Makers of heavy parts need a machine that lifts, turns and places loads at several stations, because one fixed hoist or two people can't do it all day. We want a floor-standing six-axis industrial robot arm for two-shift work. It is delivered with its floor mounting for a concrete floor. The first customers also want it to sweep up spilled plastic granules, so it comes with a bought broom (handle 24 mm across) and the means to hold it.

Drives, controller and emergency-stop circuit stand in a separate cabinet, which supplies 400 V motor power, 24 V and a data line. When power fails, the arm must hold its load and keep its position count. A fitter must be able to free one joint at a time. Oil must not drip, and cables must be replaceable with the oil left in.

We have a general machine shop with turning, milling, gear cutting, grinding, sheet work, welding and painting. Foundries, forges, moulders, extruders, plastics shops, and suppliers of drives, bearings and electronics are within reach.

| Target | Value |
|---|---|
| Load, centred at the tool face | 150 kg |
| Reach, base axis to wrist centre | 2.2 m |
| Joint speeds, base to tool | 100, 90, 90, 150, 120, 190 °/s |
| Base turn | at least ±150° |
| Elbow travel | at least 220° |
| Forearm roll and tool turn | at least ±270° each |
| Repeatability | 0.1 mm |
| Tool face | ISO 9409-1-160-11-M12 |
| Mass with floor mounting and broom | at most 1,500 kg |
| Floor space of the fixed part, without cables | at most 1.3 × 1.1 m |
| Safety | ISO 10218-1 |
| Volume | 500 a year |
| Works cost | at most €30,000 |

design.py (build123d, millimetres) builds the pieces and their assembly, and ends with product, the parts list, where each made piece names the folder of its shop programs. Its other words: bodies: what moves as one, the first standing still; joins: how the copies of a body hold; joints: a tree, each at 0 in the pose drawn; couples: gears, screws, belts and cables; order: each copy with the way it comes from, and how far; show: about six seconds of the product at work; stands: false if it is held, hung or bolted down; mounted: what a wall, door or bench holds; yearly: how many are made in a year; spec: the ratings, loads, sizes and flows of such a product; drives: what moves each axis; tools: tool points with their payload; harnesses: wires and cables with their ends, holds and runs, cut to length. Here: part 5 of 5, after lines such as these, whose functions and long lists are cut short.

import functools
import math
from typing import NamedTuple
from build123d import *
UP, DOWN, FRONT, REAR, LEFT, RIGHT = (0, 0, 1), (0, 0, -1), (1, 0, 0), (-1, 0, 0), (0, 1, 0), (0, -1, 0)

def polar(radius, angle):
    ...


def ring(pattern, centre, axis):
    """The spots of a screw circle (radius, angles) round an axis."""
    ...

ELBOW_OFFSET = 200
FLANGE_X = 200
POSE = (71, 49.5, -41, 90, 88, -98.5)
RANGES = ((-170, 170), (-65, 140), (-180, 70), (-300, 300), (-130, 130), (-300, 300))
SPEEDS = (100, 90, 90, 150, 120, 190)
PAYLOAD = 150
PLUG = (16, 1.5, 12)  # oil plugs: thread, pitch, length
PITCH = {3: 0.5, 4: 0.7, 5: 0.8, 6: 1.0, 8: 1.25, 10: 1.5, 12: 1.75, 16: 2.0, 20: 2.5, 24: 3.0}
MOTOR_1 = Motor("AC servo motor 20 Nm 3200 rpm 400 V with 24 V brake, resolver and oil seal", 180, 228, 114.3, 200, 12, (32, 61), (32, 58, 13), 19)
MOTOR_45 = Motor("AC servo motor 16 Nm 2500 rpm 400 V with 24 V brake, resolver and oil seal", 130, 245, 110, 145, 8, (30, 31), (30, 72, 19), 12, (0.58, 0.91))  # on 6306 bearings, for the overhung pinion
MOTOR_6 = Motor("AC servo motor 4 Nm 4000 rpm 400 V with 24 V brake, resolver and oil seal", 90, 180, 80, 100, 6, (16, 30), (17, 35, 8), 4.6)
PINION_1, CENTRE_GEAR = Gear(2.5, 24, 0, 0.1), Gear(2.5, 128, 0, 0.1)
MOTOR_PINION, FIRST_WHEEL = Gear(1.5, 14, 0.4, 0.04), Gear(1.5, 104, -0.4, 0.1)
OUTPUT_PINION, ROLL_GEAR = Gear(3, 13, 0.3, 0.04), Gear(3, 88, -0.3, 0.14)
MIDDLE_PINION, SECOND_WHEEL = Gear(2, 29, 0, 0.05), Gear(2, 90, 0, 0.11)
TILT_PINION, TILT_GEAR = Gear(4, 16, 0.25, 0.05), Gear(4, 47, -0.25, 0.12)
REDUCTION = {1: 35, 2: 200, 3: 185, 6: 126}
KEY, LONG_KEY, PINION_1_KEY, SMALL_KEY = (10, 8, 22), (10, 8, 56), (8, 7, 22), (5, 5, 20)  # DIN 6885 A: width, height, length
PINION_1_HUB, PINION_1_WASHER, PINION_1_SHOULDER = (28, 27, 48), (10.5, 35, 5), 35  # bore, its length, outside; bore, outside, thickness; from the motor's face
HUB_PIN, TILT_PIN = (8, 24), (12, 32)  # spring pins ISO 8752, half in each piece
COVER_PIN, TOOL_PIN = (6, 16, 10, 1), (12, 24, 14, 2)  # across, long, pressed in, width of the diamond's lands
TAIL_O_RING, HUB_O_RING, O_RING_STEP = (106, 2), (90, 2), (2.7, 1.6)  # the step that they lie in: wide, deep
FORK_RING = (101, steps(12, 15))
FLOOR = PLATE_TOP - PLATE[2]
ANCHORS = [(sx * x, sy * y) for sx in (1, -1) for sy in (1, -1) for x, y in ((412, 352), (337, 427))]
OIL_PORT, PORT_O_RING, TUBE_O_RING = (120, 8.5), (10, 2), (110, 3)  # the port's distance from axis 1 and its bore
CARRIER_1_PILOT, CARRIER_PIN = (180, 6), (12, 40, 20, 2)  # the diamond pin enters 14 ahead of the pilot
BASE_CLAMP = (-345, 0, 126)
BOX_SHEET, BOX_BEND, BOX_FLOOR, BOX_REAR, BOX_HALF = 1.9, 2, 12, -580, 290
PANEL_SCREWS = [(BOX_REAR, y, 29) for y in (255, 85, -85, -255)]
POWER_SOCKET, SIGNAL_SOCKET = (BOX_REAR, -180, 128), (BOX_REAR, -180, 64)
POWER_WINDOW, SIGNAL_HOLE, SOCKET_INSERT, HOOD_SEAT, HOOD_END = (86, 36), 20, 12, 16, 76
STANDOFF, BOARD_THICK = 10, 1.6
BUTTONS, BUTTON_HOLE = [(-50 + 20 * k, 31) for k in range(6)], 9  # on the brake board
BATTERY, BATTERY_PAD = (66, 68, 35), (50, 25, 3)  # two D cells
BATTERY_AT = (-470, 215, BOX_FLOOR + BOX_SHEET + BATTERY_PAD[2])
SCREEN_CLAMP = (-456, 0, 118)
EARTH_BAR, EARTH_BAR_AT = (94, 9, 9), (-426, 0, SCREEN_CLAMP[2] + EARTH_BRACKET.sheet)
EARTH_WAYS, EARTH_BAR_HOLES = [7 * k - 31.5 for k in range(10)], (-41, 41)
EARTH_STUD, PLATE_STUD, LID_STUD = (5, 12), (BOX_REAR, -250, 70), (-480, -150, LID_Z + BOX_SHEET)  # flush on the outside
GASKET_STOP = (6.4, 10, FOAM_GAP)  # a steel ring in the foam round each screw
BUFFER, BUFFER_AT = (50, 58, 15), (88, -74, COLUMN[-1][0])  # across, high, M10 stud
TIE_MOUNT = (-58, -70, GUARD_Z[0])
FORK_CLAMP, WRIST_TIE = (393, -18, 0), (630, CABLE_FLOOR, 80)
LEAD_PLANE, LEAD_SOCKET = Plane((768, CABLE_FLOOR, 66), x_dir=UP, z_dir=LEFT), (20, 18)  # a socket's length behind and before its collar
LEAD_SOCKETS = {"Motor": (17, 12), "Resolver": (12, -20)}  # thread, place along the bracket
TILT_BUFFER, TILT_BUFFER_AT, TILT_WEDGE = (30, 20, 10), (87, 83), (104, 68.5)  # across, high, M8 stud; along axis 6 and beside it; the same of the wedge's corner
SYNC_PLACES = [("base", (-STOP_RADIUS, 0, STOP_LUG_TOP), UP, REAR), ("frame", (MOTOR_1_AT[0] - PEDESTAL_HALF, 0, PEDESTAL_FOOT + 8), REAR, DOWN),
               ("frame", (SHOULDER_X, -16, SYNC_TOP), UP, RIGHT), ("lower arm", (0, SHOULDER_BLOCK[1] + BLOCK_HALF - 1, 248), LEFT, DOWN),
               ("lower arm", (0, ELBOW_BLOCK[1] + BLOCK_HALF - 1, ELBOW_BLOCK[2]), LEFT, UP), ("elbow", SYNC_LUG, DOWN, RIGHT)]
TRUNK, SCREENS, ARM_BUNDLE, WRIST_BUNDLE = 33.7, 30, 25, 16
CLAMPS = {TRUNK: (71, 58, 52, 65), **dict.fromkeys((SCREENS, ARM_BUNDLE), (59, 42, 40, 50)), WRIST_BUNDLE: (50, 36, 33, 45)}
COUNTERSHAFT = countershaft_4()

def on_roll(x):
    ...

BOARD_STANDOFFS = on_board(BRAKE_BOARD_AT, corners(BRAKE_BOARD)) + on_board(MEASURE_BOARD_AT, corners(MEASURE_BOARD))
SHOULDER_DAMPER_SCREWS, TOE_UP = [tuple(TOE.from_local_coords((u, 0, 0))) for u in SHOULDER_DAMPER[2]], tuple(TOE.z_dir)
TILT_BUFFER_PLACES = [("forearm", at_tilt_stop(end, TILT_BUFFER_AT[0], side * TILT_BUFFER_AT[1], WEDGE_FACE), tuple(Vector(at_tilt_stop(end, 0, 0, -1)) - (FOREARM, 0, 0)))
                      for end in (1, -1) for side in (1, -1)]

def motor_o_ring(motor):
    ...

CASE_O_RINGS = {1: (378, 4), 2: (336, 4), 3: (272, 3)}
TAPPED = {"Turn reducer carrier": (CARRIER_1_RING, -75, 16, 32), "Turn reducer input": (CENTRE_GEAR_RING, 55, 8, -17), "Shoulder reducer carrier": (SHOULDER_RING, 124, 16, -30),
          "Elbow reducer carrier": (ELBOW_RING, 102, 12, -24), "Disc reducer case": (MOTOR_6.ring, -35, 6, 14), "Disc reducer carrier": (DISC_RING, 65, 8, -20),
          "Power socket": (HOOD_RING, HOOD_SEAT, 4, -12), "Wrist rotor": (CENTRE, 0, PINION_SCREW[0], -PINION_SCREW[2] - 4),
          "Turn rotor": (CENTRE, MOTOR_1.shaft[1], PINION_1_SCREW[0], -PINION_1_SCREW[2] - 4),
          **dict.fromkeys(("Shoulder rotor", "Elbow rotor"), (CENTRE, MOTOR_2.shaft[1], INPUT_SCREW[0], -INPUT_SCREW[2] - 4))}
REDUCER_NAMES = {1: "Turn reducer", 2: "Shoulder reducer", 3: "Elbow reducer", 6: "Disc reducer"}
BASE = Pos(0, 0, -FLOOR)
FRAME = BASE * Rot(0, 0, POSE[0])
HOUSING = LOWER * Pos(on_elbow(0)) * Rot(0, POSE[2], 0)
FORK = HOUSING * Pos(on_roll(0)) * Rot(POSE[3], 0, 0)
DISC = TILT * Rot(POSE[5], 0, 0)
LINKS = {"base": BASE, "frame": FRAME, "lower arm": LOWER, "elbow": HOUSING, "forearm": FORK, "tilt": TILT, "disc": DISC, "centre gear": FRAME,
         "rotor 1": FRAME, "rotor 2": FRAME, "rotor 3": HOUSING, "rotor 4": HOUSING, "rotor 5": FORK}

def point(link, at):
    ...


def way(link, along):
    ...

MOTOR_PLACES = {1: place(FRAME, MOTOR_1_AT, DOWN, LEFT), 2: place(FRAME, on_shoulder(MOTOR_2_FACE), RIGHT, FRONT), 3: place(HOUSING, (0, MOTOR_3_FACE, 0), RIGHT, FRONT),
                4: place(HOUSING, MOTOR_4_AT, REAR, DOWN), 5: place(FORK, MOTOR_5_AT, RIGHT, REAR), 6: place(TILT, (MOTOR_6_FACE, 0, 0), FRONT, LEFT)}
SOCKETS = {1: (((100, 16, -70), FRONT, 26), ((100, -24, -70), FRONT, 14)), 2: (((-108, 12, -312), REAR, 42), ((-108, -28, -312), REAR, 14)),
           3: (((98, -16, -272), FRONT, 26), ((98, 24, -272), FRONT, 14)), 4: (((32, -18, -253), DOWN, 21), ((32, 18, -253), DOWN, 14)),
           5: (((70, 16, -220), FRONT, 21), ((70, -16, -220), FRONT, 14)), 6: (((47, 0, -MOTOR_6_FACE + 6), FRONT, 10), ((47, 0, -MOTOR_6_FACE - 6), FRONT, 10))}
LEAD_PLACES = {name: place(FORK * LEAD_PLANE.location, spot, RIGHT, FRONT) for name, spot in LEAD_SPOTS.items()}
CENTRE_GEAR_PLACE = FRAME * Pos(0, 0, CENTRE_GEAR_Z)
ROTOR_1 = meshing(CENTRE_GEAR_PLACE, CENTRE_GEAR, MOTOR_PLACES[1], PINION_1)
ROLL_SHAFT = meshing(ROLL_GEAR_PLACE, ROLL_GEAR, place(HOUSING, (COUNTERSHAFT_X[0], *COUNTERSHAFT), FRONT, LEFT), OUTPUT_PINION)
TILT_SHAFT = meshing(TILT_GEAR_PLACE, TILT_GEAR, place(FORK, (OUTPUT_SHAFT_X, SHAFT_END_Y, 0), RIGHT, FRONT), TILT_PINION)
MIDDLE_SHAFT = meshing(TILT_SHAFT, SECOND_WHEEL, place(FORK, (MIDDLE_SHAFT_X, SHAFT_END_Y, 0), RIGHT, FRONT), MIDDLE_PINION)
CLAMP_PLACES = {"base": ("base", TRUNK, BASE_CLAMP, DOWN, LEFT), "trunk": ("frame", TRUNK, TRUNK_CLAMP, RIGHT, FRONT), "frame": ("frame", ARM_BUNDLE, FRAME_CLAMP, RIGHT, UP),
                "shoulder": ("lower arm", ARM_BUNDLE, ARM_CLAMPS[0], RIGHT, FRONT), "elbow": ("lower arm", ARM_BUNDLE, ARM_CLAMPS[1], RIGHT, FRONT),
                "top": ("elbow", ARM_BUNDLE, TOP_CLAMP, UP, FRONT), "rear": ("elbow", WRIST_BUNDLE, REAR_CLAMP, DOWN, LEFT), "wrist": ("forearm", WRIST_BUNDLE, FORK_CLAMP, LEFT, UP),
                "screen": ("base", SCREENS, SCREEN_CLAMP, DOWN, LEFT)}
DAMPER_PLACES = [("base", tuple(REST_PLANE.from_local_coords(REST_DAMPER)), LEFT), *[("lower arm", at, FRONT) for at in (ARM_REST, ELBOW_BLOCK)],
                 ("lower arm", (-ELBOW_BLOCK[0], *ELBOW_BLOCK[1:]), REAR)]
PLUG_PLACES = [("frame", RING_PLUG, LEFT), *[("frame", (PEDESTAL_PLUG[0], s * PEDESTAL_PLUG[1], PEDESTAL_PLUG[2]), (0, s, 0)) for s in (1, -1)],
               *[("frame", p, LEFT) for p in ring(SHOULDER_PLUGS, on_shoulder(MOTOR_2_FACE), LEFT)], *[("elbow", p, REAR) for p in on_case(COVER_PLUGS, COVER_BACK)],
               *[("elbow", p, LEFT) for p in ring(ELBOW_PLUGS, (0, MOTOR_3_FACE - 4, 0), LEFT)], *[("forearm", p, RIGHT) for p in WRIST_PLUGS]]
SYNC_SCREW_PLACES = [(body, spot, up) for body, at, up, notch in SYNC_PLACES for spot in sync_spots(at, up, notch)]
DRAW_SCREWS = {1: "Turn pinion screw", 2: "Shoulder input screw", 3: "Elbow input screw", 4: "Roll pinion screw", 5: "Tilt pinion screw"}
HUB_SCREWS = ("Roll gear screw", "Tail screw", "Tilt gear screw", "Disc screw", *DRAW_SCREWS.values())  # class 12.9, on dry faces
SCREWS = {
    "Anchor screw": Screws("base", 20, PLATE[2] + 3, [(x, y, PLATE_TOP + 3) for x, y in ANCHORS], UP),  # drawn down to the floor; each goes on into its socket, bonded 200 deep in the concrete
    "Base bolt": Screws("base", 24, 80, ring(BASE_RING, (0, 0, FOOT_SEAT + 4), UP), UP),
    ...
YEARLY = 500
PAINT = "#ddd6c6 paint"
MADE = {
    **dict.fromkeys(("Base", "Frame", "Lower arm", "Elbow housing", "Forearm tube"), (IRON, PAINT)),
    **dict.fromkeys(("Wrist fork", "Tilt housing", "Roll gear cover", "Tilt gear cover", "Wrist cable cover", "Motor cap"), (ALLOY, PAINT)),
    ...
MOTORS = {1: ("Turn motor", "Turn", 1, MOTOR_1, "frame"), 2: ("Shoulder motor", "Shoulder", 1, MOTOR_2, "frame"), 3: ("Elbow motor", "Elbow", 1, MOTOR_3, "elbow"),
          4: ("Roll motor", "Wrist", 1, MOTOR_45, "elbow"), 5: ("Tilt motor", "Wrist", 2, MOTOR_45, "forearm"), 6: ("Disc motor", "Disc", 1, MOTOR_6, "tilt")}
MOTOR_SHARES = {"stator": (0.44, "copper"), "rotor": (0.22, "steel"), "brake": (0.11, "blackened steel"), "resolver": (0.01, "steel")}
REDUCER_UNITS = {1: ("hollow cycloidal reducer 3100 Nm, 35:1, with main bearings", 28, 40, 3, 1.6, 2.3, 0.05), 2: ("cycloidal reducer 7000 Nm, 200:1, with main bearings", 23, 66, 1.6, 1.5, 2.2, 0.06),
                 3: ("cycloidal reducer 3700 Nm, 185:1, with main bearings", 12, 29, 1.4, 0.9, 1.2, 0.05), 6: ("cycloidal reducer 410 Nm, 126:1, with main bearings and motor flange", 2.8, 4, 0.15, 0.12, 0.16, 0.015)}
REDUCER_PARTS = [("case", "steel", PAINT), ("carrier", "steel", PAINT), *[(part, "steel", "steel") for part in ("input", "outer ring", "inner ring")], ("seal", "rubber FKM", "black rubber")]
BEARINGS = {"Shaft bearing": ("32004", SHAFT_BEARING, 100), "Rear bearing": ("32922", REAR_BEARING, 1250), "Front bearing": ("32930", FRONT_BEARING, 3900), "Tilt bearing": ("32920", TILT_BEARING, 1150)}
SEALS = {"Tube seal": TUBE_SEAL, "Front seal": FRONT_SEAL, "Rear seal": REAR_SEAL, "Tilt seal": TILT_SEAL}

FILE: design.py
O_RINGS = {"Turn O-ring": CASE_O_RINGS[1], "Shoulder O-ring": CASE_O_RINGS[2], "Elbow O-ring": CASE_O_RINGS[3], "Motor O-ring": motor_o_ring(MOTOR_1),
           "Wrist motor O-ring": motor_o_ring(MOTOR_45), "Disc motor O-ring": motor_o_ring(MOTOR_6), "Port O-ring": PORT_O_RING, "Tube O-ring": TUBE_O_RING,
           "Tail O-ring": TAIL_O_RING, "Hub O-ring": HUB_O_RING}

CLAMP_COPIES = dict(zip(CLAMP_PLACES, ("Trunk clamp-1", "Trunk clamp-2", "Arm clamp-1", "Arm clamp-2", "Arm clamp-3", "Arm clamp-4", "Wrist cable clamp-1", "Wrist cable clamp-2", "Screen clamp-1")))
SMALL_PARTS = (("Oil plug", PLUG_PLACES), ("Damper", DAMPER_PLACES), ("Damper screw", DAMPER_PLACES), ("Sync plate", SYNC_PLACES), ("Sync screw", SYNC_SCREW_PLACES))


def by(sizes):
    return "x".join(f"{v:g}" for v in sizes)


def thread(male, d, start, end, pitch=None):
    return {"male": male, "d": d, "pitch": pitch or PITCH[d], "from": list(start), "to": list(end)}


def tapped(name):
    if name not in TAPPED:
        return {}
    pattern, z, d, depth = TAPPED[name]
    return {"threads": [thread(False, d, p, (*p[:2], z + depth)) for p in ring(pattern, (0, 0, z), UP)]}


def screw_entry(name, s):
    if s.d <= 20:
        return {"bought": f"ISO4762 M{s.d}x{s.length}" + " 12.9" * (name in HUB_SCREWS), "finish": "zinc steel" if s.body in ("base", "disc") else PAINT}
    return {"bought": f"socket head cap screw M{s.d} x {s.length}, 8.8", "material": "steel", "finish": "zinc steel", "grams": 420, "threads": [thread(True, s.d, (0, 0, -20), (0, 0, -s.length))]}


PLUG_THREAD = thread(True, PLUG[0], (0, 0, 0), (0, 0, -PLUG[2]), PLUG[1])
PIECES = {
    **{name: {"folder": name.lower().replace(" ", "_"), "material": material, "finish": finish} for name, (material, finish) in MADE.items()},
    **{name: screw_entry(name, s) for name, s in SCREWS.items()},
    **{case: {"bought": motor.name, "material": "aluminium", "finish": PAINT, "grams": round(208 * motor.kg)} for case, _, _, motor, _ in MOTORS.values()},
    **{f"{inside} {part}": {"bought": motor.name, "material": "steel", "finish": finish, "grams": round(1000 * share * motor.kg), **tapped(f"{inside} {part}")}
       for _, inside, _, motor, _ in MOTORS.values() for part, (share, finish) in MOTOR_SHARES.items()},
    **{f"{inside} rotor {which} ring": {"bought": motor.name, "material": "steel", "finish": "steel"} for _, inside, _, motor, _ in MOTORS.values() for which in ("outer", "inner")},
    **{f"{inside} rotor lip seal": {"bought": motor.name, "material": "rubber FKM", "finish": "black rubber"} for _, inside, _, motor, _ in MOTORS.values()},
    **{f"{REDUCER_NAMES[axis]} {part}": {"bought": name, "material": material, "finish": finish, "grams": round(1000 * kg), **tapped(f"{REDUCER_NAMES[axis]} {part}")}
       for axis, (name, *masses) in REDUCER_UNITS.items() for (part, material, finish), kg in zip(REDUCER_PARTS, masses)},
    **{f"{name} {part}": {"bought": f"taper roller bearing {number} {by(size)}", "material": "steel", "finish": "steel", "grams": round(grams * share)}
       for name, (number, size, grams) in BEARINGS.items() for part, share in (("cup", 0.35), ("cone", 0.65))},
    **{name: {"bought": f"radial lip seal {by(size)} FKM", "material": "rubber FKM", "finish": "black rubber"} for name, size in SEALS.items()},
    **{name: {"bought": f"ORING {by(size)}"} for name, size in O_RINGS.items()},
    **{name: {"bought": f"parallel key DIN 6885 A {by(key)}", "material": "steel", "finish": "steel"} for name, key in (("Motor key", PINION_1_KEY), ("Input key", LONG_KEY), ("Wheel key", KEY), ("Disc motor key", SMALL_KEY))},
    **{name: {"bought": f"split cable clamp DIN 3015, {bundle} mm", "material": "PP", "finish": "#ddd6c6 plastic"} for name, bundle in (("Trunk clamp", TRUNK), ("Arm clamp", ARM_BUNDLE), ("Wrist cable clamp", WRIST_BUNDLE))},
    **{name: {"bought": "broom, 300 mm head on a 1.8 m handle", "material": material, "finish": finish, "grams": grams}
       for name, material, finish, grams in (("Broom handle", "aluminium", "aluminium", 380), ("Broom head", "PP", "#77797c plastic", 220), ("Bristles", "PP", "#33383d plastic", 110))},
    **{name: {"bought": f"spring pin ISO 8752 {by(size)}", "material": "spring steel", "finish": "blackened steel"} for name, size in (("Hub pin", HUB_PIN), ("Tilt pin", TILT_PIN))},
    "Disc reducer plug": {"bought": REDUCER_UNITS[6][0], "material": "steel", "finish": "zinc steel", "grams": 7},
    "Anchor screw": {"bought": "bonded anchor set for concrete, 50 kN: socket head screw M20 x 90 8.8, threaded socket 28 x 200, resin capsule", "material": "steel", "finish": "zinc steel"},
    "Anchor washer": {"bought": "ISO7089 M20"},
    "Base washer": {"bought": "ISO7089 M24"},
    "Lid nut": {"bought": "CLINCH M6"},
    "Plate nut": {"bought": "CLINCH M6"},
    "Socket nut": {"bought": "CLINCH M4"},
    "Standoff": {"bought": f"STANDOFF M3x{STANDOFF}"},
    "Cover dowel": {"bought": f"ISO2338 {by(COVER_PIN[:2])}"},
    **{name: {"bought": f"diamond locating pin {by(size[:2])}, hardened, shank m6, head f7", "material": "steel", "finish": "steel"}
       for name, size in (("Carrier diamond pin", CARRIER_PIN), ("Cover diamond pin", COVER_PIN), ("Holder diamond pin", TOOL_PIN))},
    "Turn pinion washer": {"bought": f"shaft end washer {by(PINION_1_WASHER)}, hardened", "material": "steel", "finish": "blackened steel"},
    "Flange dowel": {"bought": "ISO2338 12x24"},
    "Set screw": {"bought": "ISO4026 M10x12"},
    "Stop pin screw": {"bought": "ISO4026 M12x25"},
    "Sync screw": {"bought": "ISO4762 M4x8"},
    "Damper screw": {"bought": "ISO4762 M8x16"},
    "Damper": {"bought": "polyurethane stop buffer 40 x 40 x 18", "material": "TPU", "finish": "black rubber", "grams": 35},
    "Shoulder damper": {"bought": "polyurethane stop buffer 70 x 40 x 25", "material": "TPU", "finish": "black rubber", "grams": 80},
    "Buffer": {"bought": "parabolic rubber buffer 50 x 58 with M10 stud", "material": "rubber NBR", "finish": PAINT, "grams": 110, "threads": [thread(True, 10, (0, 0, 0), (0, 0, -BUFFER[2]))]},
    "Tilt buffer": {"bought": "polyurethane stop buffer 30 x 20 with M8 stud", "material": "TPU", "finish": "black rubber", "grams": 28, "threads": [thread(True, 8, (0, 0, 0), (0, 0, -TILT_BUFFER[2]))]},
    **dict.fromkeys(("Oil plug", "Blanking plug"), {"bought": "screw plug M16 x 1.5 with captive seal, hex socket", "material": "steel", "finish": "zinc steel", "grams": 26, "threads": [PLUG_THREAD]}),
    "Drain coupling": {"bought": "oil drain quick coupling M16 x 1.5 with dust cap", "material": "steel", "finish": "blackened steel", "grams": 90, "threads": [PLUG_THREAD]},
    "Shaft shim": {"bought": "shim ring 36x42x0.5", "material": "steel", "finish": "steel"},
    "Tilt shim": {"bought": "shim ring DIN 988 100x120x1", "material": "steel", "finish": "steel"},
    "Tie mount": {"bought": "screw-on cable tie mount 32 x 18", "material": "PA6", "finish": "#ddd6c6 plastic"},
    "Power socket": {"bought": "heavy-duty bulkhead connector size 16 B, one module of 3 x 40 A and three of 6 x 16 A, 500 V, leading PE contact on its frame", "material": "aluminium", "finish": "aluminium", "grams": 210, **tapped("Power socket")},
    "Power plug": {"bought": "heavy-duty connector hood size 16 B with screw locking and M32 gland", "material": "aluminium", "finish": "aluminium", "grams": 240},
    "Signal socket": {"bought": "M23 panel socket, screened, 7 poles", "material": "brass", "finish": "nickel", "grams": 60, "threads": [thread(True, SIGNAL_HOLE, (0, 0, 0), (0, 0, -14), 1.5)]},
    "Signal socket nut": {"bought": "lock nut M20 x 1.5", "material": "brass", "finish": "nickel", "grams": 9, "threads": [thread(False, SIGNAL_HOLE, (0, 0, 0), (0, 0, 4), 1.5)]},
    **{f"{name} lead socket": {"bought": f"M{d} panel socket, screened, IP67", "material": "brass", "finish": "nickel", "grams": 2 * d, "threads": [thread(True, d, (0, 0, 0), (0, 0, LEAD_SOCKET[1]), 1)]}
       for name, (d, _) in LEAD_SOCKETS.items()},
    **{f"{name} lead nut": {"bought": f"lock nut M{d} x 1", "material": "brass", "finish": "nickel", "threads": [thread(False, d, (0, 0, 0), (0, 0, 3), 1)]} for name, (d, _) in LEAD_SOCKETS.items()},
    "Screen clamp": {"bought": f"split cable clamp DIN 3015, aluminium, {SCREENS} mm", "material": "aluminium", "finish": "aluminium"},
    "Earth bar": {"bought": "brass earth bar, 10 screw terminals to 10 mm2", "material": "brass", "finish": "brass"},
    "Earth stud": {"bought": f"self-clinching flush stud M{by(EARTH_STUD)}", "material": "steel", "finish": "zinc steel", "threads": [thread(True, EARTH_STUD[0], (0, 0, BOX_SHEET), (0, 0, EARTH_STUD[1]))]},
    "Earth nut": {"bought": f"hexagon nut M{EARTH_STUD[0]} with captive toothed washer", "material": "steel", "finish": "zinc steel", "threads": [thread(False, EARTH_STUD[0], (0, 0, 0), (0, 0, 5))]},
    "Gasket stop": {"bought": f"spacer ring {by(GASKET_STOP)}", "material": "steel", "finish": "zinc steel"},
    "Brake button": {"bought": "sealed tactile switch 12 mm with panel seal, 50 mA 24 V", "material": "PA6", "finish": "black plastic", "grams": 3},
    "Battery": {"bought": "lithium battery pack 7.2 V 17 Ah with lead", "material": "PVC", "finish": "blue plastic", "grams": 220},
    "Battery pad": {"bought": "pair of self-adhesive hook-and-loop pads 50 x 25", "material": "PA6", "finish": "black plastic", "grams": 2},
}


def many(name, count, first=1):
    return [f"{name}-{k}" for k in range(first, first + count)]


def every(name):
    return many(name, len(SCREWS[name].spots))


def rotor(axis):
    return f"{MOTORS[axis][1]} rotor-{MOTORS[axis][2]}"


def motor_rings(axis, which):
    return many(f"{MOTORS[axis][1]} rotor {which} ring", 2, 2 * MOTORS[axis][2] - 1)


def motor_turning(axis):
    return [rotor(axis), *motor_rings(axis, "inner")]


def motor_fixed(axis):
    case, inside, number, _, _ = MOTORS[axis]
    return [f"{case}-1", *[f"{inside} {part}-{number}" for part in ("stator", "brake", "resolver", "rotor lip seal")], *motor_rings(axis, "outer")]


def reducer_case(axis):
    name = REDUCER_NAMES[axis]
    return [f"{name} case-1", *many(f"{name} outer ring", 2), f"{name} seal-1"]


def reducer_carrier(axis):
    return [f"{REDUCER_NAMES[axis]} carrier-1", *many(f"{REDUCER_NAMES[axis]} inner ring", 2)]


def reducer(axis):
    return [f"{REDUCER_NAMES[axis]} input-1", *reducer_carrier(axis), *reducer_case(axis)]


def fittings(body):
    """The screws, motors, clamps, dampers, plugs and plates that a body carries."""
    return [*[c for name, s in SCREWS.items() if s.body == body for c in every(name)], *[c for axis in MOTORS if MOTORS[axis][4] == body for c in motor_fixed(axis)],
            *[CLAMP_COPIES[name] for name, at in CLAMP_PLACES.items() if at[0] == body], *[f"{name}-{k}" for name, places in SMALL_PARTS for k, at in enumerate(places, 1) if at[0] == body]]


BODIES = {
    "base": ["Floor plate-1", "Base-1", *reducer_carrier(1), "Cable tube-1"],
    "frame": ["Frame-1", *reducer_case(1), "Turn O-ring-1", "Tube seal-1", "Stop pin-1", "Stop pin screw-1", "Cable guard-1", *many("Guard shelf", 2), "Frame bracket-1", "Coil bracket-1", "Buffer-1", "Tie mount-1",
              *reducer_case(2), "Shoulder O-ring-1", *many("Motor O-ring", 2), "Drain coupling-2"],
    "lower arm": ["Lower arm-1", "Shoulder damper-1", *reducer_carrier(2), *reducer_carrier(3)],
    "elbow": ["Elbow housing-1", *reducer_case(3), "Elbow O-ring-1", "Motor O-ring-3", "Wrist motor O-ring-1", "Roll gear cover-1", "Cable funnel-1", "Rear bearing cup-1", "Front bearing cup-1",
              "Front seal-1", "Rear seal-1", "Roll cover gasket-1", *many("Shaft bearing cup", 2), "Shaft shim-1", "Cover dowel-1", "Cover diamond pin-1"],
    "forearm": ["Forearm tube-1", "Tube tail-1", "Roll gear-1", "Preload spacer-1", "Rear bearing cone-1", "Front bearing cone-1", "Wrist fork-1", "Tilt gear cover-1", "Wrist cable cover-1", "Tie mount-2",
                "Lead bracket-1", *[f"{name} lead {part}-1" for name in LEAD_SOCKETS for part in ("socket", "nut")], "Tilt cover gasket-1", "Blanking plug-1", *many("Tail O-ring", 2), *many("Hub pin", 6), *many("Tilt buffer", 4),
                "Wrist motor O-ring-2", "Flange dowel-1", *many("Shaft bearing cup", 4, 3), *many("Shaft shim", 2, 2), *many("Tilt bearing cup", 2), *many("Tilt seal", 2), "Cover dowel-2", "Cover diamond pin-2"],
    "tilt": ["Tilt housing-1", "Tilt gear-1", "Trunnion-1", "Tilt shim-1", "Motor cap-1", *reducer_case(6), "Disc motor O-ring-1", *many("Tilt bearing cone", 2),
             "Hub O-ring-1", *many("Tilt pin", 3), "Lead bush-1", *many("Disc reducer plug", 2)],
    "disc": ["Turning disc-1", *reducer_carrier(6), *many("Hub pin", 2, 7), "Holder diamond pin-1", "Broom holder-1", *many("Set screw", 2), "Broom handle-1", "Broom head-1", "Bristles-1"],
    "centre gear": ["Centre gear-1", "Turn reducer input-1"],
    "roll shaft": ["Output pinion shaft-1", "First wheel-1", "Wheel key-1", *many("Shaft bearing cone", 2)],
    "tilt shaft": ["Tilt pinion shaft-1", "Second wheel-1", "Wheel key-2", *many("Shaft bearing cone", 2, 3)],
    "middle shaft": ["Middle pinion shaft-1", "First wheel-2", "Wheel key-3", *many("Shaft bearing cone", 2, 5)],
    "rotor 1": [*motor_turning(1), "Turn pinion-1", "Turn pinion washer-1", "Motor key-1"],
    "rotor 2": [*motor_turning(2), "Shoulder reducer input-1", "Input key-1"],
    "rotor 3": [*motor_turning(3), "Elbow reducer input-1", "Input key-2"],
    "rotor 4": [*motor_turning(4), "Motor pinion-1"],
    "rotor 5": [*motor_turning(5), "Motor pinion-2"],
    "rotor 6": [*motor_turning(6), "Disc reducer input-1", "Disc motor key-1"],
}


def hinge(name, on, moves, at, axis=UP):
    return {"name": name, "type": "hinge", "on": on, "moves": moves, "at": point(at, (0, 0, 0)), "axis": way(at, axis)}


CHAIN = list(LINKS)
# Stops lie just past the ranges of axes 1, 2, 3 and 5. Axes 4 and 6 make more than a turn, and the controller limits them.
JOINTS = [
    *[{**hinge(f"axis {k + 1}", CHAIN[k], CHAIN[k + 1], LINKS[CHAIN[k + 1]], axis), "range": [end - POSE[k] for end in RANGES[k]]} for k, axis in enumerate((UP, LEFT, LEFT, FRONT, LEFT, FRONT))],
    hinge("centre gear", "frame", "centre gear", CENTRE_GEAR_PLACE),
    hinge("roll shaft", "elbow", "roll shaft", ROLL_SHAFT),
    hinge("tilt shaft", "forearm", "tilt shaft", TILT_SHAFT, DOWN),
    hinge("middle shaft", "forearm", "middle shaft", MIDDLE_SHAFT, DOWN),
    *[hinge(f"rotor {k}", MOTORS[k][4], f"rotor {k}", MOTOR_PLACES[k], UP if k == 6 else DOWN) for k in MOTORS],
]


def spur(follows, drive, pinion, wheel, between):
    return {"follows": follows, "drive": drive, "ratio": -wheel.teeth / pinion.teeth, "between": between}


COUPLES = [
    *[{"follows": follows, "drive": f"axis {k}", "ratio": sense * REDUCTION[k], "between": reducer(k)[:2], "unit": True}
      for k, follows, sense in ((1, "centre gear", -1), (2, "rotor 2", 1), (3, "rotor 3", -1), (6, "rotor 6", 1))],
    spur("rotor 1", "centre gear", PINION_1, CENTRE_GEAR, ["Turn pinion-1", "Centre gear-1"]),
    spur("roll shaft", "axis 4", OUTPUT_PINION, ROLL_GEAR, ["Output pinion shaft-1", "Roll gear-1"]),
    spur("rotor 4", "roll shaft", MOTOR_PINION, FIRST_WHEEL, ["Motor pinion-1", "First wheel-1"]),
    spur("tilt shaft", "axis 5", TILT_PINION, TILT_GEAR, ["Tilt pinion shaft-1", "Tilt gear-1"]),
    spur("middle shaft", "tilt shaft", MIDDLE_PINION, SECOND_WHEEL, ["Middle pinion shaft-1", "Second wheel-1"]),
    spur("rotor 5", "middle shaft", MOTOR_PINION, FIRST_WHEEL, ["Motor pinion-2", "First wheel-2"]),
]
TORQUES = ((3100, 7800), (7000, 17500), (3700, 9300), (760, 2100), (900, 2100), (410, 1000))  # rated and peak at each axis, N m: the lesser of motor and gearing

# Clinch nuts, studs and standoffs are drawn line to line; pressed in, they take the sheet into their grooves
PRESSED = {
    "Connection box-1": many("Plate nut", len(PANEL_SCREWS)),
    "Connector plate-1": [*many("Lid nut", 3), *many("Socket nut", 6), *many("Standoff", len(BOARD_STANDOFFS)), "Earth stud-1"],
    "Box lid-1": ["Earth stud-2"],
    "Base-1": ["Cable tube-1", "Carrier diamond pin-1"],
    "Frame-1": ["Tube seal-1"],
    "Elbow housing-1": ["Rear bearing cup-1", "Front bearing cup-1", "Front seal-1", "Shaft bearing cup-2", "Cover dowel-1", "Cover diamond pin-1"],
    "Roll gear cover-1": ["Rear seal-1", "Shaft bearing cup-1"],
    "Forearm tube-1": ["Front bearing cone-1", *many("Hub pin", 2, 5)],
    "Tube tail-1": ["Rear bearing cone-1", *many("Hub pin", 6)],
    "Roll gear-1": many("Hub pin", 4),
    "Wrist fork-1": [*many("Tilt bearing cup", 2), *many("Tilt seal", 2), "Shaft bearing cup-3", "Shaft bearing cup-5", "Cover dowel-2", "Cover diamond pin-2", "Flange dowel-1"],
    "Tilt gear cover-1": ["Shaft bearing cup-4", "Shaft bearing cup-6"],
    "Tilt gear-1": ["Tilt bearing cone-1", *many("Tilt pin", 3)],
    "Tilt housing-1": many("Tilt pin", 3),
    **dict.fromkeys(("Turning disc-1", "Disc reducer carrier-1"), many("Hub pin", 2, 7)),
    "Trunnion-1": ["Tilt bearing cone-2", "Lead bush-1"],
    "Broom holder-1": ["Holder diamond pin-1"],
    "Output pinion shaft-1": ["First wheel-1", *many("Shaft bearing cone", 2)],
    "Tilt pinion shaft-1": ["Second wheel-1", *many("Shaft bearing cone", 2, 3)],
    "Middle pinion shaft-1": ["First wheel-2", *many("Shaft bearing cone", 2, 5)],
    # A stud in the shaft's own thread draws each wrist pinion in, so that no motor bearing takes the force
    rotor(4): ["Motor pinion-1"],
    rotor(5): ["Motor pinion-2"],
}
JOINS = [
    *[[copy, seat, "press"] for seat, copies in PRESSED.items() for copy in copies],
    *[[shelf, "Cable guard-1", "weld"] for shelf in many("Guard shelf", 2)],
    *[[button, "Brake board-1", "solder"] for button in many("Brake button", len(BUTTONS))],
    ["Lid gasket-1", "Box lid-1", "glue"],
    ["Plate gasket-1", "Connector plate-1", "glue"],
    *[["Battery pad-1", piece, "glue"] for piece in ("Battery-1", "Connection box-1")],
]


def put(copies, body=None, side=None, travel=80):
    step = {"put": [copies] if isinstance(copies, str) else copies}
    return {**step, "from": way(LINKS[body], side), "travel": travel} if body else step


def screw_in(name, past=5):
    s = SCREWS[name]
    return put(every(name), s.body, s.up, s.length + past)


def group(name, parts, *coming):
    return [{"group": name, "steps": parts}, put("@" + name, *coming)]


def fit_motor(axis, o_ring, key=None, pinion=None, washer=None):
    """A motor gets its O-ring, key, pinion and draw screw on the bench, and is then screwed on."""
    at = ROTOR_1 if axis == 1 else MOTOR_PLACES[axis]
    parts = [put([*motor_fixed(axis), *motor_turning(axis)])]
    parts += [{"put": [copy], "from": way(at, side), "travel": 90} for copy, side in ((o_ring, UP), (key, FRONT), (pinion, UP), (washer, UP)) if copy]
    parts += [screw_in(DRAW_SCREWS[axis], 40)] if axis in DRAW_SCREWS else []
    name = MOTORS[axis][0] + " screw"
    return [*group(f"motor {axis}", parts, SCREWS[name].body, SCREWS[name].up, {2: 200, 3: 200, 5: 300}.get(axis, 100)), screw_in(name, MOTORS[axis][3].length)]


def fit_cups(body, side, *numbers):
    return [put([f"Shaft bearing cup-{k}" for k in numbers], body, side)]


def fit_shaft(name, at, wheel_side, body, side):
    """A countershaft gets its key, wheel and both bearing cones on the press before it goes in."""
    shaft, *parts = BODIES[name]
    return group(name, [put(shaft), *[{"put": [copy], "from": way(at, end), "travel": 50} for copy, end in zip((parts[1], parts[0], *parts[2:]), (FRONT, wheel_side, DOWN, UP))]], body, side, 120)


def fit_small(body):
    """Oil plugs, dampers and synchronisation plates."""
    return [put(f"{name}-{k}", body, at[2], 25) for name, places in SMALL_PARTS for k, at in enumerate(places, 1) if at[0] == body]


def fit_clamp(name):
    body, _, _, up, _ = CLAMP_PLACES[name]
    return [put(CLAMP_COPIES[name], body, up, 40), screw_in(f"{name.capitalize()} clamp screw")]


def fit_reducer(axis, o_ring, body, side, *more):
    name = REDUCER_NAMES[axis].split()[0]
    return [*group(f"reducer {axis}", [put(reducer(axis) if axis == 1 else reducer(axis)[1:]), put(o_ring, body, tuple(-v for v in side), 120), *more], body, side, 200), screw_in(f"{name} case screw")]


TURNING_FRAME = [
    put("Frame-1"), put("Tube seal-1", "frame", DOWN, 120),
    *fit_reducer(1, "Turn O-ring-1", "frame", DOWN, put("Centre gear-1", "frame", UP), screw_in("Centre gear screw")),
    put(["Tube O-ring-1", "Port O-ring-1"], "base", DOWN, 30), put("Stop pin-1", "frame", DOWN, 140), put("Stop pin screw-1", "frame", LEFT),
]
CONNECTOR_PLATE = [
    put("Connector plate-1"), put(many("Lid nut", 3), "base", DOWN, 20), put(many("Socket nut", 6), "base", FRONT, 20), put(many("Standoff", len(BOARD_STANDOFFS)), "base", REAR, 20),
    put("Earth stud-1", "base", REAR, 20), put("Earth nut-1", "base", FRONT, 20),
    put("Plate gasket-1", "base", FRONT, 20), put(many("Gasket stop", 4), "base", FRONT, 20), put("Button guard-1", "base", REAR, 20), screw_in("Button guard screw"),
    put("Power socket-1", "base", REAR), screw_in("Socket screw"), put("Signal socket-1", "base", REAR), put("Signal socket nut-1", "base", FRONT, 30),
    *group("brake board", [put("Brake board-1"), put(many("Brake button", len(BUTTONS)), "base", REAR, 20)], "base", FRONT, 40),
    put("Measurement board-1", "base", FRONT, 40), screw_in("Board screw"),
]
# Every taper bearing goes in as two parts, each pressed by its own ring: the cup into its seat, the cone onto its shaft.
WRIST = [
    put("Wrist fork-1"), put(["Cover dowel-2", "Cover diamond pin-2"], "forearm", RIGHT), put("Flange dowel-1", "forearm", REAR),
    *[put(f"{name}-{k}", "forearm", side) for k, side in ((1, RIGHT), (2, LEFT)) for name in ("Tilt seal", "Tilt bearing cup")], *fit_cups("forearm", RIGHT, 3, 5),
    *[put(f"Tilt buffer-{k}", body, up, 20) for k, (body, _, up) in enumerate(TILT_BUFFER_PLACES, 1)],
    *group("tilting body", [
        put("Tilt housing-1"),
        *group("drive 6", [put([*reducer(6), *many("Disc reducer plug", 2)]), *fit_motor(6, "Disc motor O-ring-1", "Disc motor key-1")], "tilt", FRONT, 300), screw_in("Disc case screw"),
        put("Motor cap-1", "tilt", REAR, 110), screw_in("Cap screw")], "forearm", FRONT, 300),
    *group("tilt gear", [put("Tilt gear-1"), *[put(copies, "tilt", LEFT) for copies in ("Tilt bearing cone-1", many("Tilt pin", 3), "Hub O-ring-1")]], "tilt", RIGHT, 120), screw_in("Tilt gear screw"),
    *group("trunnion", [put("Trunnion-1"), put("Tilt shim-1", "tilt", RIGHT), put("Tilt bearing cone-2", "tilt", RIGHT)], "tilt", LEFT), screw_in("Trunnion screw"), put("Lead bush-1", "tilt", LEFT),
    *fit_shaft("middle shaft", MIDDLE_SHAFT, DOWN, "forearm", RIGHT), *fit_shaft("tilt shaft", TILT_SHAFT, UP, "forearm", RIGHT), put("Tilt cover gasket-1", "forearm", RIGHT),
    *group("tilt gear cover", [put("Tilt gear cover-1"), put(many("Shaft shim", 2, 2), "forearm", LEFT), *fit_cups("forearm", LEFT, 4, 6)], "forearm", RIGHT), screw_in("Gear cover screw"),
    *fit_motor(5, "Wrist motor O-ring-2", pinion="Motor pinion-2"),
    put("Turning disc-1", "disc", FRONT), put(many("Hub pin", 2, 7), "disc", FRONT), screw_in("Disc screw"), put("Tie mount-2", "forearm", LEFT), screw_in("Wrist tie screw"),
    # The leads of motor 6 go ahead of it, sockets first, out through the hub; trunnion and bush are threaded over them.
    *group("lead bracket", [put("Lead bracket-1"), *[put([f"{name} lead {part}-1" for name in LEAD_SOCKETS], "forearm", side, 40) for part, side in (("socket", FRONT), ("nut", REAR))]], "forearm", LEFT),
    screw_in("Lead bracket screw"),
    # The front seal waits on the tube behind its cone, and a split ring drives it home when the tube is in.
    *group("tube", [put("Forearm tube-1"), put("Blanking plug-1", "forearm", LEFT),
                    *[put(copies, "forearm", REAR, 150) for copies in ("Front seal-1", "Front bearing cone-1", "Tail O-ring-2", many("Hub pin", 2, 5), "Tube tail-1")], screw_in("Tail screw")], "forearm", REAR),
    *[{"put": [screw], "path": [way(FORK, (-50, 0, 0)), way(FORK, (0, *polar(150, angle)))]} for screw, angle in zip(every("Fork screw"), FORK_RING[1])], *fit_small("forearm"),
]
UPPER_ARM = [
    put("Elbow housing-1"), put(["Cover dowel-1", "Cover diamond pin-1"], "elbow", REAR),
    put("Front bearing cup-1", "elbow", FRONT), put("Rear bearing cup-1", "elbow", REAR), *fit_cups("elbow", REAR, 2),
    *group("wrist", WRIST, "elbow", FRONT, 450),
    *[put(copies, "elbow", REAR) for copies in ("Rear bearing cone-1", "Preload spacer-1", "Tail O-ring-1")],
    # The countershaft's wheel and outer cone both overhang the roll gear, so the two are meshed from the side and go in together.
    *group("roll gearing", [put("Roll gear-1"), *fit_shaft("roll shaft", ROLL_SHAFT, UP, "elbow", tuple((Vector(0, *COUNTERSHAFT) - on_roll(0)).normalized()))], "elbow", REAR, 120),
    put(many("Hub pin", 4), "elbow", REAR), screw_in("Roll gear screw"), put("Roll cover gasket-1", "elbow", REAR),
    *group("roll gear cover", [put("Roll gear cover-1"), put("Rear seal-1", "elbow", FRONT), put("Shaft shim-1", "elbow", FRONT), *fit_cups("elbow", FRONT, 1)], "elbow", REAR), screw_in("Roll cover screw"),
    put("Cable funnel-1", "elbow", REAR, 110), screw_in("Funnel screw"),
    *fit_motor(4, "Wrist motor O-ring-1", pinion="Motor pinion-1"), *fit_reducer(3, "Elbow O-ring-1", "elbow", RIGHT), *fit_motor(3, "Motor O-ring-3", "Input key-2", "Elbow reducer input-1"),
]
ROBOT = [
    # Two guide rods M16 x 300, screwed into the carrier for the lift, enter the base before the reducer reaches the tube.
    put("Base-1"), put(["Cable tube-1", "Carrier diamond pin-1"], "base", UP), *group("turning frame", TURNING_FRAME, "base", UP, 230), screw_in("Turn carrier screw"),
    *group("connection box", [put("Connection box-1"), put(many("Plate nut", len(PANEL_SCREWS)), "base", FRONT, 20)], "base", REAR), screw_in("Box screw"),
    put("Battery pad-1", "base", UP, 200), put("Battery-1", "base", UP, 200),
    *fit_motor(1, "Motor O-ring-1", "Motor key-1", "Turn pinion-1", "Turn pinion washer-1"), *fit_reducer(2, "Shoulder O-ring-1", "frame", RIGHT), *fit_small("frame"),
    put("Drain coupling-2", "frame", LEFT, 40), *fit_motor(2, "Motor O-ring-2", "Input key-1", "Shoulder reducer input-1"),
    put("Frame bracket-1", "frame", UP, 40), screw_in("Frame bracket screw"), put("Buffer-1", "frame", UP, 40), put("Tie mount-1", "frame", UP, 40), screw_in("Tie mount screw"),
    put("Coil bracket-1", "frame", UP), screw_in("Coil bracket screw"), screw_in("Gauge screw"),
    put("Lower arm-1", "lower arm", RIGHT, 150), screw_in("Shoulder screw"), *fit_small("lower arm"), put("Shoulder damper-1", "lower arm", TOE_UP, 25), screw_in("Shoulder damper screw", 20),
    *group("upper arm", UPPER_ARM, "elbow", LEFT, 200), *fit_small("elbow"), screw_in("Elbow screw"),
    *group("harness bracket", [put("Harness bracket-1"), *fit_clamp("base")], "base", REAR, 120),
    *group("earth bracket", [put("Earth bracket-1"), put("Earth bar-1", "base", UP, 20), screw_in("Earth bar screw"), *fit_clamp("screen")], "base", REAR, 120), screw_in("Harness bracket screw"),
    *[step for name in list(CLAMP_PLACES)[1:-1] for step in fit_clamp(name)],
    screw_in("Earth screw"), *group("connector plate", CONNECTOR_PLATE, "base", REAR), screw_in("Plate screw"),
    *group("cable guard", [put("Cable guard-1"), put("Guard shelf-1", "frame", DOWN, 20), put("Guard shelf-2", "frame", UP, 20)], "frame", LEFT, 150),
    *[{"put": [screw], "path": [[0, 0, 40], way(FRAME, (side * 300, -55, 0))]} for screw, side in zip(every("Guard screw"), (1, -1))],
    put("Wrist cable cover-1", "forearm", LEFT), screw_in("Cable cover screw"),
    *group("lid", [put("Box lid-1"), put("Earth stud-2", "base", UP, 20), *[put(copies, "base", DOWN, 20) for copies in ("Earth nut-2", "Lid gasket-1", many("Gasket stop", 6, 5))]], "base", UP, 60), screw_in("Lid screw"),
    put("Rest bracket-1", "base", UP, 40), screw_in("Rest screw"), put("Drain coupling-1", "base", FRONT, 40), *fit_small("base"),
]
ORDER = [
    put("Floor plate-1"), put(many("Anchor washer", len(ANCHORS)), "base", UP), screw_in("Anchor screw"), put(many("Guide sleeve", 2), "base", UP),
    *group("robot", ROBOT, "base", UP, 200),
    *[{"put": many(name, 4, first), "path": [[0, 0, 90], [0, side * 400, 0]]} for name in ("Base washer", "Base bolt") for first, side in ((1, 1), (5, -1))],
    put("Power plug-1", "base", REAR), screw_in("Hood screw"),
    *group("holder", [put("Broom holder-1"), put("Holder diamond pin-1", "disc", REAR)], "disc", FRONT), screw_in("Holder screw"), put(["Broom handle-1", "Broom head-1", "Bristles-1"], "disc", DOWN, 700), put(many("Set screw", 2), "disc", FRONT, 30),
]

# ================================================================ wiring
# The cabinet stands apart; one power and one signal floor cable reach the connector plate.
# 3 x 400 V from the cabinet's six servo drives: power socket, one screened servo cable with a brake pair to each of motors 1 to 6, at MOTOR_AMPS
# PE: the power socket's leading contact, which is one with its housing, then the earth bar, and from there a wire each to the motors, the base, the connector plate and the lid.
# Screens: each servo cable's is bared, and wrapped in copper tape up to its jacket's size, in the screen clamp; at the motor it ends all round in the plug's metal shell.
# BRAKE_24V, 5 A from the cabinet: feeds, through a fuse, the six transistors that the release buttons of the brake board switch.
# RELEASE, 24 V 4.9 A from the cabinet's brake contactor: frees all brakes through the brake board and the brake pairs.
# +24V, 0.5 A through the signal socket: measurement board, which makes 9 V and 3.3 V and reads the six resolvers through the feedback cables.
# BATTERY, 7.2 V, fused at 0.5 A: keeps the turn counts. PTC0 to PTC6: the six thermistors in series, read by the cabinet.
# The stop buttons are the cabinet's: their two channels drop the drive and brake contactors, and the springs close all brakes.

MOTOR_AMPS = {1: 10, 2: 20.5, 3: 13, 4: 6.7, 5: 6.7, 6: 2.7}  # at rated torque, with 1.5 to 2.4 Nm an amp
BRAKE_AMPS = {1: 1.0, 2: 1.0, 3: 1.0, 4: 0.7, 5: 0.7, 6: 0.45}
SERVO_CABLES = {1: (2.5, 10.5), 2: (6, 13.5), 3: (4, 12), 4: (1.5, 9), 5: (1, 8), 6: (0.5, 7)}  # mm2 of phases and earth, outside
# Axis 1 twists its cables by 170 degrees over the 490 that lie along it, and axis 4 by 300 over 690: 350 and 435 degrees a metre.
TORSION_CABLE = "torsion robot cable, wrapped screen, rated for 540 degrees a metre each way"
ANGLED = {3: {"exit": way(HOUSING, RIGHT)}, 4: {"exit": way(HOUSING, UP)}, 5: {"exit": way(FORK, RIGHT)}}
# Power and brake, then resolver and thermistor. All are screened and sealed to IP67, and the power plugs are rated 630 V
MOTOR_PLUGS = {1: ("M23 6", "M12 12"), 2: ("M40 6", "M12 12"), 3: ("M23 6", "M12 12"), **dict.fromkeys((4, 5, 6), ("M17 7", "M12 12"))}
# The modules of the power socket: place in its frame, the axes that it feeds, contacts, amps. The fourth contact of the last is the frame's leading PE.
POWER_MODULES = {"power 1-3": (-27, (1, 3), 6, 16), "power 4-5": (-9, (4, 5), 6, 16), "power 6": (9, (6,), 6, 16), "power 2": (27, (2,), 4, 40)}
POWER_PINS = (1, 2, 6, 3, 4, 5)  # U, V, W, earth, brake
FEEDBACK_COLOURS = ("white", "brown", "green", "yellow", "grey", "pink", "blue", "red", "black")
BOX_RUN_Z = BASE_CLAMP[2] - CLAMPS[TRUNK][1] / 2
RESOLVER_SOCKETS = {"resolvers 1-2": "J1", "resolvers 3-4": "J2", "resolvers 5-6": "J5"}


def feedback_nets(axis):
    """Four twisted pairs, and the drain wire of their screen, which the board bonds to the box."""
    return ["EXCITE", "GND", f"SIN{axis}_P", f"SIN{axis}_N", f"COS{axis}_P", f"COS{axis}_N", f"PTC{axis - 1}", f"PTC{axis}", "SHIELD"]


def servo_cores(axis):
    """Net, colour and amps of the phases, the earth and the brake pair."""
    return [*[(f"{phase}{axis}", colour, MOTOR_AMPS[axis]) for phase, colour in zip("UVW", ("brown", "black", "grey"))], ("PE", "green-yellow", 0),
            (f"BRAKE{axis}", "red", BRAKE_AMPS[axis]), ("BRAKE_0V", "blue", BRAKE_AMPS[axis])]


def core_sizes(axis):
    return [SERVO_CABLES[axis][0]] * 4 + [0.5] * 2

def motor_cables(axis):
    nets, (size, d) = feedback_nets(axis), SERVO_CABLES[axis]
    return [
        {"kind": f"9x0.14 screened twisted-pair {TORSION_CABLE}", "from": list(RESOLVER_SOCKETS)[(axis - 1) // 2], "to": f"resolver {axis}",
         "cores": [[net, str(len(nets) * ((axis - 1) % 2) + pin), str(pin), colour, 0.05] for pin, (net, colour) in enumerate(zip(nets, FEEDBACK_COLOURS), 1)]},
        {"kind": f"4x{size}+2x0.5 screened 600 V {TORSION_CABLE}", "d": d, "from": "jackets", "to": f"motor {axis}",
         "cores": [[net, str(n), str(pin), f"{colour} {mm2} mm2", amps] for n, ((net, colour, amps), mm2, pin) in enumerate(zip(servo_cores(axis), core_sizes(axis), POWER_PINS), 6 * axis - 5)]},
    ]


def bared_cores(axis):
    """Behind the screen clamp a servo cable's cores go on to the power socket, the earth bar and the brake board."""
    module, first = next((name, 3 * axes.index(axis) + 1) for name, (_, axes, _, _) in POWER_MODULES.items() if axis in axes)
    ends = [*[f"{module}.{first + k}" for k in range(3)], f"earth bar.{4 + axis}", f"brakes.{axis}", f"brakes.{6 + axis}"]
    return [[net, f"jackets.{n}", end, f"{mm2} mm2 {colour} flex 600 V", amps] for n, ((net, colour, amps), mm2, end) in enumerate(zip(servo_cores(axis), core_sizes(axis), ends), 6 * axis - 5)]


def end_at(link, at, out, **words):
    return {**words, "at": point(link, at), "out": way(link, out)}


def hold_at(link, at, along, **words):
    return {**words, "at": point(link, at), "along": way(link, along)}


def led(link, *spots):
    return [point(link, p) for p in spots]


def sleeved(*via):
    return {"via": list(via), "cover": "white sleeve"}


def floor_cable(name, plug, length, bow, x, **cable):
    """It bows down from its plug and leaves along the floor."""
    floor = cable["d"] / 2 + 2 + FLOOR
    return {"name": name, "ends": {"plug": plug, "cabinet": end_at(BASE, (x, 60, floor), RIGHT, by="open")},
            "runs": [{"via": ["plug", length, *led(BASE, bow, (x - 10, -90, floor)), "cabinet"], "cover": "grey braid"}], "cables": [{**cable, "from": "plug", "to": "cabinet"}]}


def motor_lead(name, length, cores, pins, *spots):
    """Fine wires, loose in a screen of tinned copper braid under a soft sleeve, which twist along axis 5; signals lie in twisted pairs."""
    k = list(LEAD_SOCKETS).index(name)
    return {"name": f"{name} 6 lead", "after": "Lead bracket screw-1",
            "ends": {"motor": end_at(MOTOR_PLACES[6], *SOCKETS[6][k][:2], on="Disc motor-1", by="lead", pitch=1),
                     "socket": end_at(LEAD_PLACES[name], (0, 0, -LEAD_SOCKET[0]), DOWN, on="Lead bracket-1", drawn=f"{name} lead socket-1", by=MOTOR_PLUGS[6][k])},
            "runs": [{"via": ["socket", length, *led(FORK, *spots), "motor"], "cover": "sleeve"}],
            "wires": [[net, f"motor.{n}", f"socket.{pin}", f"{wire} PTFE flex 600 V", amps] for n, (pin, (net, wire, amps)) in enumerate(zip(pins, cores), 1)]}


def power_module(y, contacts, amps):
    return end_at(BASE, Vector(POWER_SOCKET) + (SOCKET_INSERT, y, 0), FRONT, on="Connector plate-1", drawn="Power socket-1", by=f"heavy-duty {contacts}", amps=amps, keyed="marked sleeves", fitted_in_place=True)


ARM_HARNESS = {
    "name": "Arm harness", "after": "Elbow screw-1",
    "ends": {
        **{name: power_module(y, contacts, amps) for name, (y, _, contacts, amps) in POWER_MODULES.items()},
        "jackets": {"by": "strip", "at": point(BASE, (SCREEN_CLAMP[0] - 26, 0, BOX_RUN_Z)), "along": REAR},
        "earth bar": end_at(BASE, Vector(EARTH_BAR_AT) + (-EARTH_BAR[1] / 2, 0, EARTH_BAR[2] / 2), REAR, on="Earth bar-1", by="ferrule", row=LEFT, pitch=EARTH_WAYS[1] - EARTH_WAYS[0]),
        "base earth": end_at(BASE, *SCREWS["Earth screw"].spots, LEFT, on="Connection box-1", by="ring M6", row=REAR),
        "plate earth": end_at(BASE, Vector(PLATE_STUD) + (BOX_SHEET, 0, 0), UP, on="Connector plate-1", by="ring M5", row=FRONT),
        "lid earth": end_at(BASE, Vector(LID_STUD) - (0, 0, BOX_SHEET), LEFT, on="Box lid-1", by="ring M5", row=DOWN),
        "brake supply": {"board": "Brake board-1", "ref": "J1"},
        "brakes": {"board": "Brake board-1", "ref": "J2"},
        **{name: {"board": "Measurement board-1", "ref": ref, "keyed": "marked sleeves"} for name, ref in RESOLVER_SOCKETS.items()},
        **{f"{name} {k}": end_at(MOTOR_PLACES[k], mouth, out, on=motor_fixed(k)[0], by=plug, keyed="marked sleeves", row=way(MOTOR_PLACES[k], LEFT), **ANGLED.get(k, {}))
           for k, plugs in MOTOR_PLUGS.items() if k < 6 for name, plug, (mouth, out, _) in zip(("motor", "resolver"), plugs, SOCKETS[k])},
        **{f"{name.lower()} 6": end_at(at, (0, 0, LEAD_SOCKET[1]), UP, on=f"{name} lead socket-1", by=plug, keyed="marked sleeves") for (name, at), plug in zip(LEAD_PLACES.items(), MOTOR_PLUGS[6])},
    },
    "holds": {
        **{name: hold_at(LINKS[body], Vector(at) + Vector(up) * CLAMPS[bundle][1] / 2, Vector(up).cross(Vector(across)), by=CLAMP_COPIES[name])
           for name, (body, bundle, at, up, across) in CLAMP_PLACES.items()},
        "box branch": hold_at(BASE, (BASE_CLAMP[0] - 35, 0, BOX_RUN_Z), FRONT),
        "frame tie": hold_at(FRAME, Vector(TIE_MOUNT) + (0, 0, 12 + ARM_BUNDLE / 2), LEFT, tie="Tie mount-1"),
        "wrist tie": hold_at(FORK, Vector(WRIST_TIE) + (0, 18, 0), FRONT, tie="Tie mount-2"),
    },
    "runs": [
        *[{"via": [name, length, "box branch"], "cover": "ties"} for name, length in zip(RESOLVER_SOCKETS, (240, 265, 290))],
        *[{"via": ["jackets", length, *led(BASE, (-522, -80, z)), name], "cover": "ties"} for name, length, z in zip(POWER_MODULES, (275, 255, 235, 220), (88, 102, 116, 130))],
        ["jackets", 100, "brakes"],
        {"via": ["jackets", 130, *led(BASE, (-515, 12, 108), (-505, 10, 134)), "earth bar"], "dressed": True},
        ["power 6", 150, "brake supply"],
        ["earth bar", 220, "base earth"],
        ["earth bar", 360, "plate earth"],
        ["earth bar", 260, "lid earth"],
        ["jackets", 26, "screen", 76, "box branch", 35, "base"],
        ["base", 955, *led(BASE, (-200, 0, 64), (-90, 0, 44), (5, 0, 150), (0, 0, 420)), "trunk"],  # no sleeve or ties on the runs along axes 1 and 4: each cable twists by itself
        sleeved("trunk", 585, *led(FRAME, (-35, 45, 755), (-85, 125, 720), (-150, 205, 620), (-174, 228, 535)), "motor 1"),
        sleeved("trunk", 565, *led(FRAME, (-45, 35, 745), (-110, 105, 705), (-190, 180, 610), (-214, 198, 530)), "resolver 1"),
        sleeved("trunk", 585, *led(FRAME, (15, 70, 775), (20, 200, 735), (30, 340, 690)), "motor 2"),
        sleeved("trunk", 575, *led(FRAME, (30, 60, 745), (55, 190, 690), (85, 345, 650)), "resolver 2"),
        sleeved("trunk", 720, *led(FRAME, (-15, 60, 745), (-40, 125, 630), (-58, 70, 445)), "frame tie", 250, *led(FRAME, (-80, -170, 445), (-50, -238, 470)), "frame"),
        {"via": ["frame", 585, *led(FRAME, (223, -275, 545)), "shoulder"], "cover": "ties"},
        sleeved("shoulder", 628, "elbow"),
        {"via": ["elbow", 690, *led(HOUSING, (30, -350, 100), (78, -200, 300)), "top"], "cover": "ties"},
        sleeved("top", 550, *led(HOUSING, (95, 105, 290), (115, 138, 180), (125, 115, 60), (135, 165, -16)), "motor 3"),
        sleeved("top", 495, *led(HOUSING, (105, 105, 300), (140, 145, 180), (140, 150, 75), (125, 195, 24)), "resolver 3"),
        sleeved("top", 355, *led(HOUSING, (100, 125, 330), (125, 205, 265)), "motor 4"),
        sleeved("top", 315, *led(HOUSING, (95, 105, 315), (115, 172, 255)), "resolver 4"),
        sleeved("top", 580, *led(HOUSING, (40, 112, 290), (-20, 118, 190), (-90, 110, 110), (-130, 60, 20)), "rear"),
        ["rear", 1130, *led(HOUSING, (-385, 20, 90), (-298, 6, 195), (0, 0, ELBOW_OFFSET)), "wrist"],
        ["wrist", 150, "motor 5"],
        ["wrist", 160, "resolver 5"],
        ["wrist", 325, *led(FORK, (455, 45, 36), (500, 122, 68), (575, 129, 79)), "wrist tie"],
        ["wrist tie", 69, "motor 6"],
        ["wrist tie", 95, "resolver 6"],
    ],
    "wires": [["BRAKE_24V", "power 6.4", "brake supply.1", "1 mm2 red", 4.9], ["RELEASE", "power 6.5", "brake supply.2", "1 mm2 orange", 4.9], ["BRAKE_0V", "power 6.6", "brake supply.3", "1 mm2 blue", 4.9],
              *[["PE", f"earth bar.{k}", end, "4 mm2 green-yellow flex"] for k, end in enumerate(("base earth.1", "lid earth.1", "plate earth.1"), 1)],
              ["PE", "earth bar.4", "power 2.4", f"{max(size for size, _ in SERVO_CABLES.values())} mm2 green-yellow flex"],
              *[wire for axis in MOTORS for wire in bared_cores(axis)]],
    "cables": [cable for axis in MOTORS for cable in motor_cables(axis)],
}
SIGNAL_CORES = (("+24V", "red", 0.5), ("GND", "blue", 0.5), ("RS485_A", "green", 0.05), ("RS485_B", "yellow", 0.05), ("PTC0", "white", 0.01), ("PTC6", "brown", 0.01), ("SHIELD", "black", 0))
HARNESSES = [
    ARM_HARNESS,
    motor_lead("Motor", 218, [(net, f"AWG22 {colour}", amps) for net, colour, amps in servo_cores(6)], POWER_PINS, (830, 146, 62), (870, 148, 22), (886, 110, 2)),
    motor_lead("Resolver", 190, [(net, f"AWG26 {colour}", 0.05) for net, colour in zip(feedback_nets(6), FEEDBACK_COLOURS)], range(1, 10), (825, 141, 38), (864, 144, 12), (878, 110, 2)),
    {"name": "Signal lead", "after": "Board screw-1",
     "ends": {"socket": end_at(BASE, Vector(SIGNAL_SOCKET) + (14, 0, 0), FRONT, on="Connector plate-1", drawn="Signal socket-1", by="M23 7"), "board": {"board": "Measurement board-1", "ref": "J3"}},
     "runs": [["socket", 345, *led(BASE, (-510, -120, 50), (-505, 40, 50)), "board"]],
     "cables": [{"kind": "7x0.25 screened twisted-pair cable", "from": "socket", "to": "board", "cores": [[net, str(pin), str(pin), colour, amps] for pin, (net, colour, amps) in enumerate(SIGNAL_CORES, 1)]}]},
    {"name": "Battery lead", "after": "Plate screw-1",
     "ends": {"battery": end_at(BASE, Vector(BATTERY_AT) + (-25, 0, BATTERY[2]), UP, on="Battery-1", by="lead"), "board": {"board": "Measurement board-1", "ref": "J4"}},
     "runs": [{"via": ["battery", 145, "board"], "cover": "twisted"}],
     "wires": [["BATTERY", "battery.1", "board.1", "AWG22 red", 0.05], ["GND", "battery.2", "board.2", "AWG22 black", 0.05]]},
    floor_cable("Power floor cable", end_at(BASE, Vector(POWER_SOCKET) - (HOOD_END, 0, 0), REAR, on="Power socket-1", drawn="Power plug-1", by="heavy-duty 22", amps=40),
                455, (-750, -175, 55), -640, kind="screened power floor cable", d=22, amps=max(MOTOR_AMPS.values())),
    floor_cable("Signal floor cable", end_at(BASE, Vector(SIGNAL_SOCKET) - (20, 0, 0), REAR, on="Signal socket-1", by="M23 7"), 335, (-710, -160, 15), -690, kind="screened data floor cable", d=8, amps=0.5),
]

product = {
    "name": "Six-axis industrial robot, 150 kg at 2.2 m",
    "yearly": YEARLY,
    "pieces": PIECES,
    "bodies": {body: [*copies, *fittings(body)] for body, copies in BODIES.items()},
    "joins": JOINS,
    "joints": JOINTS,
    "couples": COUPLES,
    "drives": [{"joint": f"axis {k}", "by": [motor_fixed(k)[1], rotor(k)], "rated": rated, "peak": peak, "speed": speed, "brake": True} for k, (rated, peak), speed in zip(MOTORS, TORQUES, SPEEDS)],
    "tools": [{"on": "Turning disc-1", "at": point(DISC, (FLANGE_X, 0, 0)), "payload_kg": PAYLOAD}],
    "order": ORDER,
    "harnesses": HARNESSES,
    # The broom is longer than the forearm: with the wrist bent, a program must not turn it toward the elbow.
    "show": [{"move": {f"axis {k + 1}": angle - POSE[k] for k, angle in enumerate(angles)}, "seconds": seconds} for angles, seconds in (
        ((-10, 52, -41.5, 90, 88, -100.5), 1.4), ((-100, 30, -25, 45, 40, -40), 1.4), ((-100, 45, -27, 0, -18, 0), 1.0),
        ((-60, 20, 17, 0, -37, 0), 1.2), (POSE, 1.8))],
    "stands": False,
    "mounted": ["Floor plate-1", *every("Anchor screw")],
    "spec": {"grams": 1250000, "mates": [["Turning disc-1", "PCD 160"]]},
}
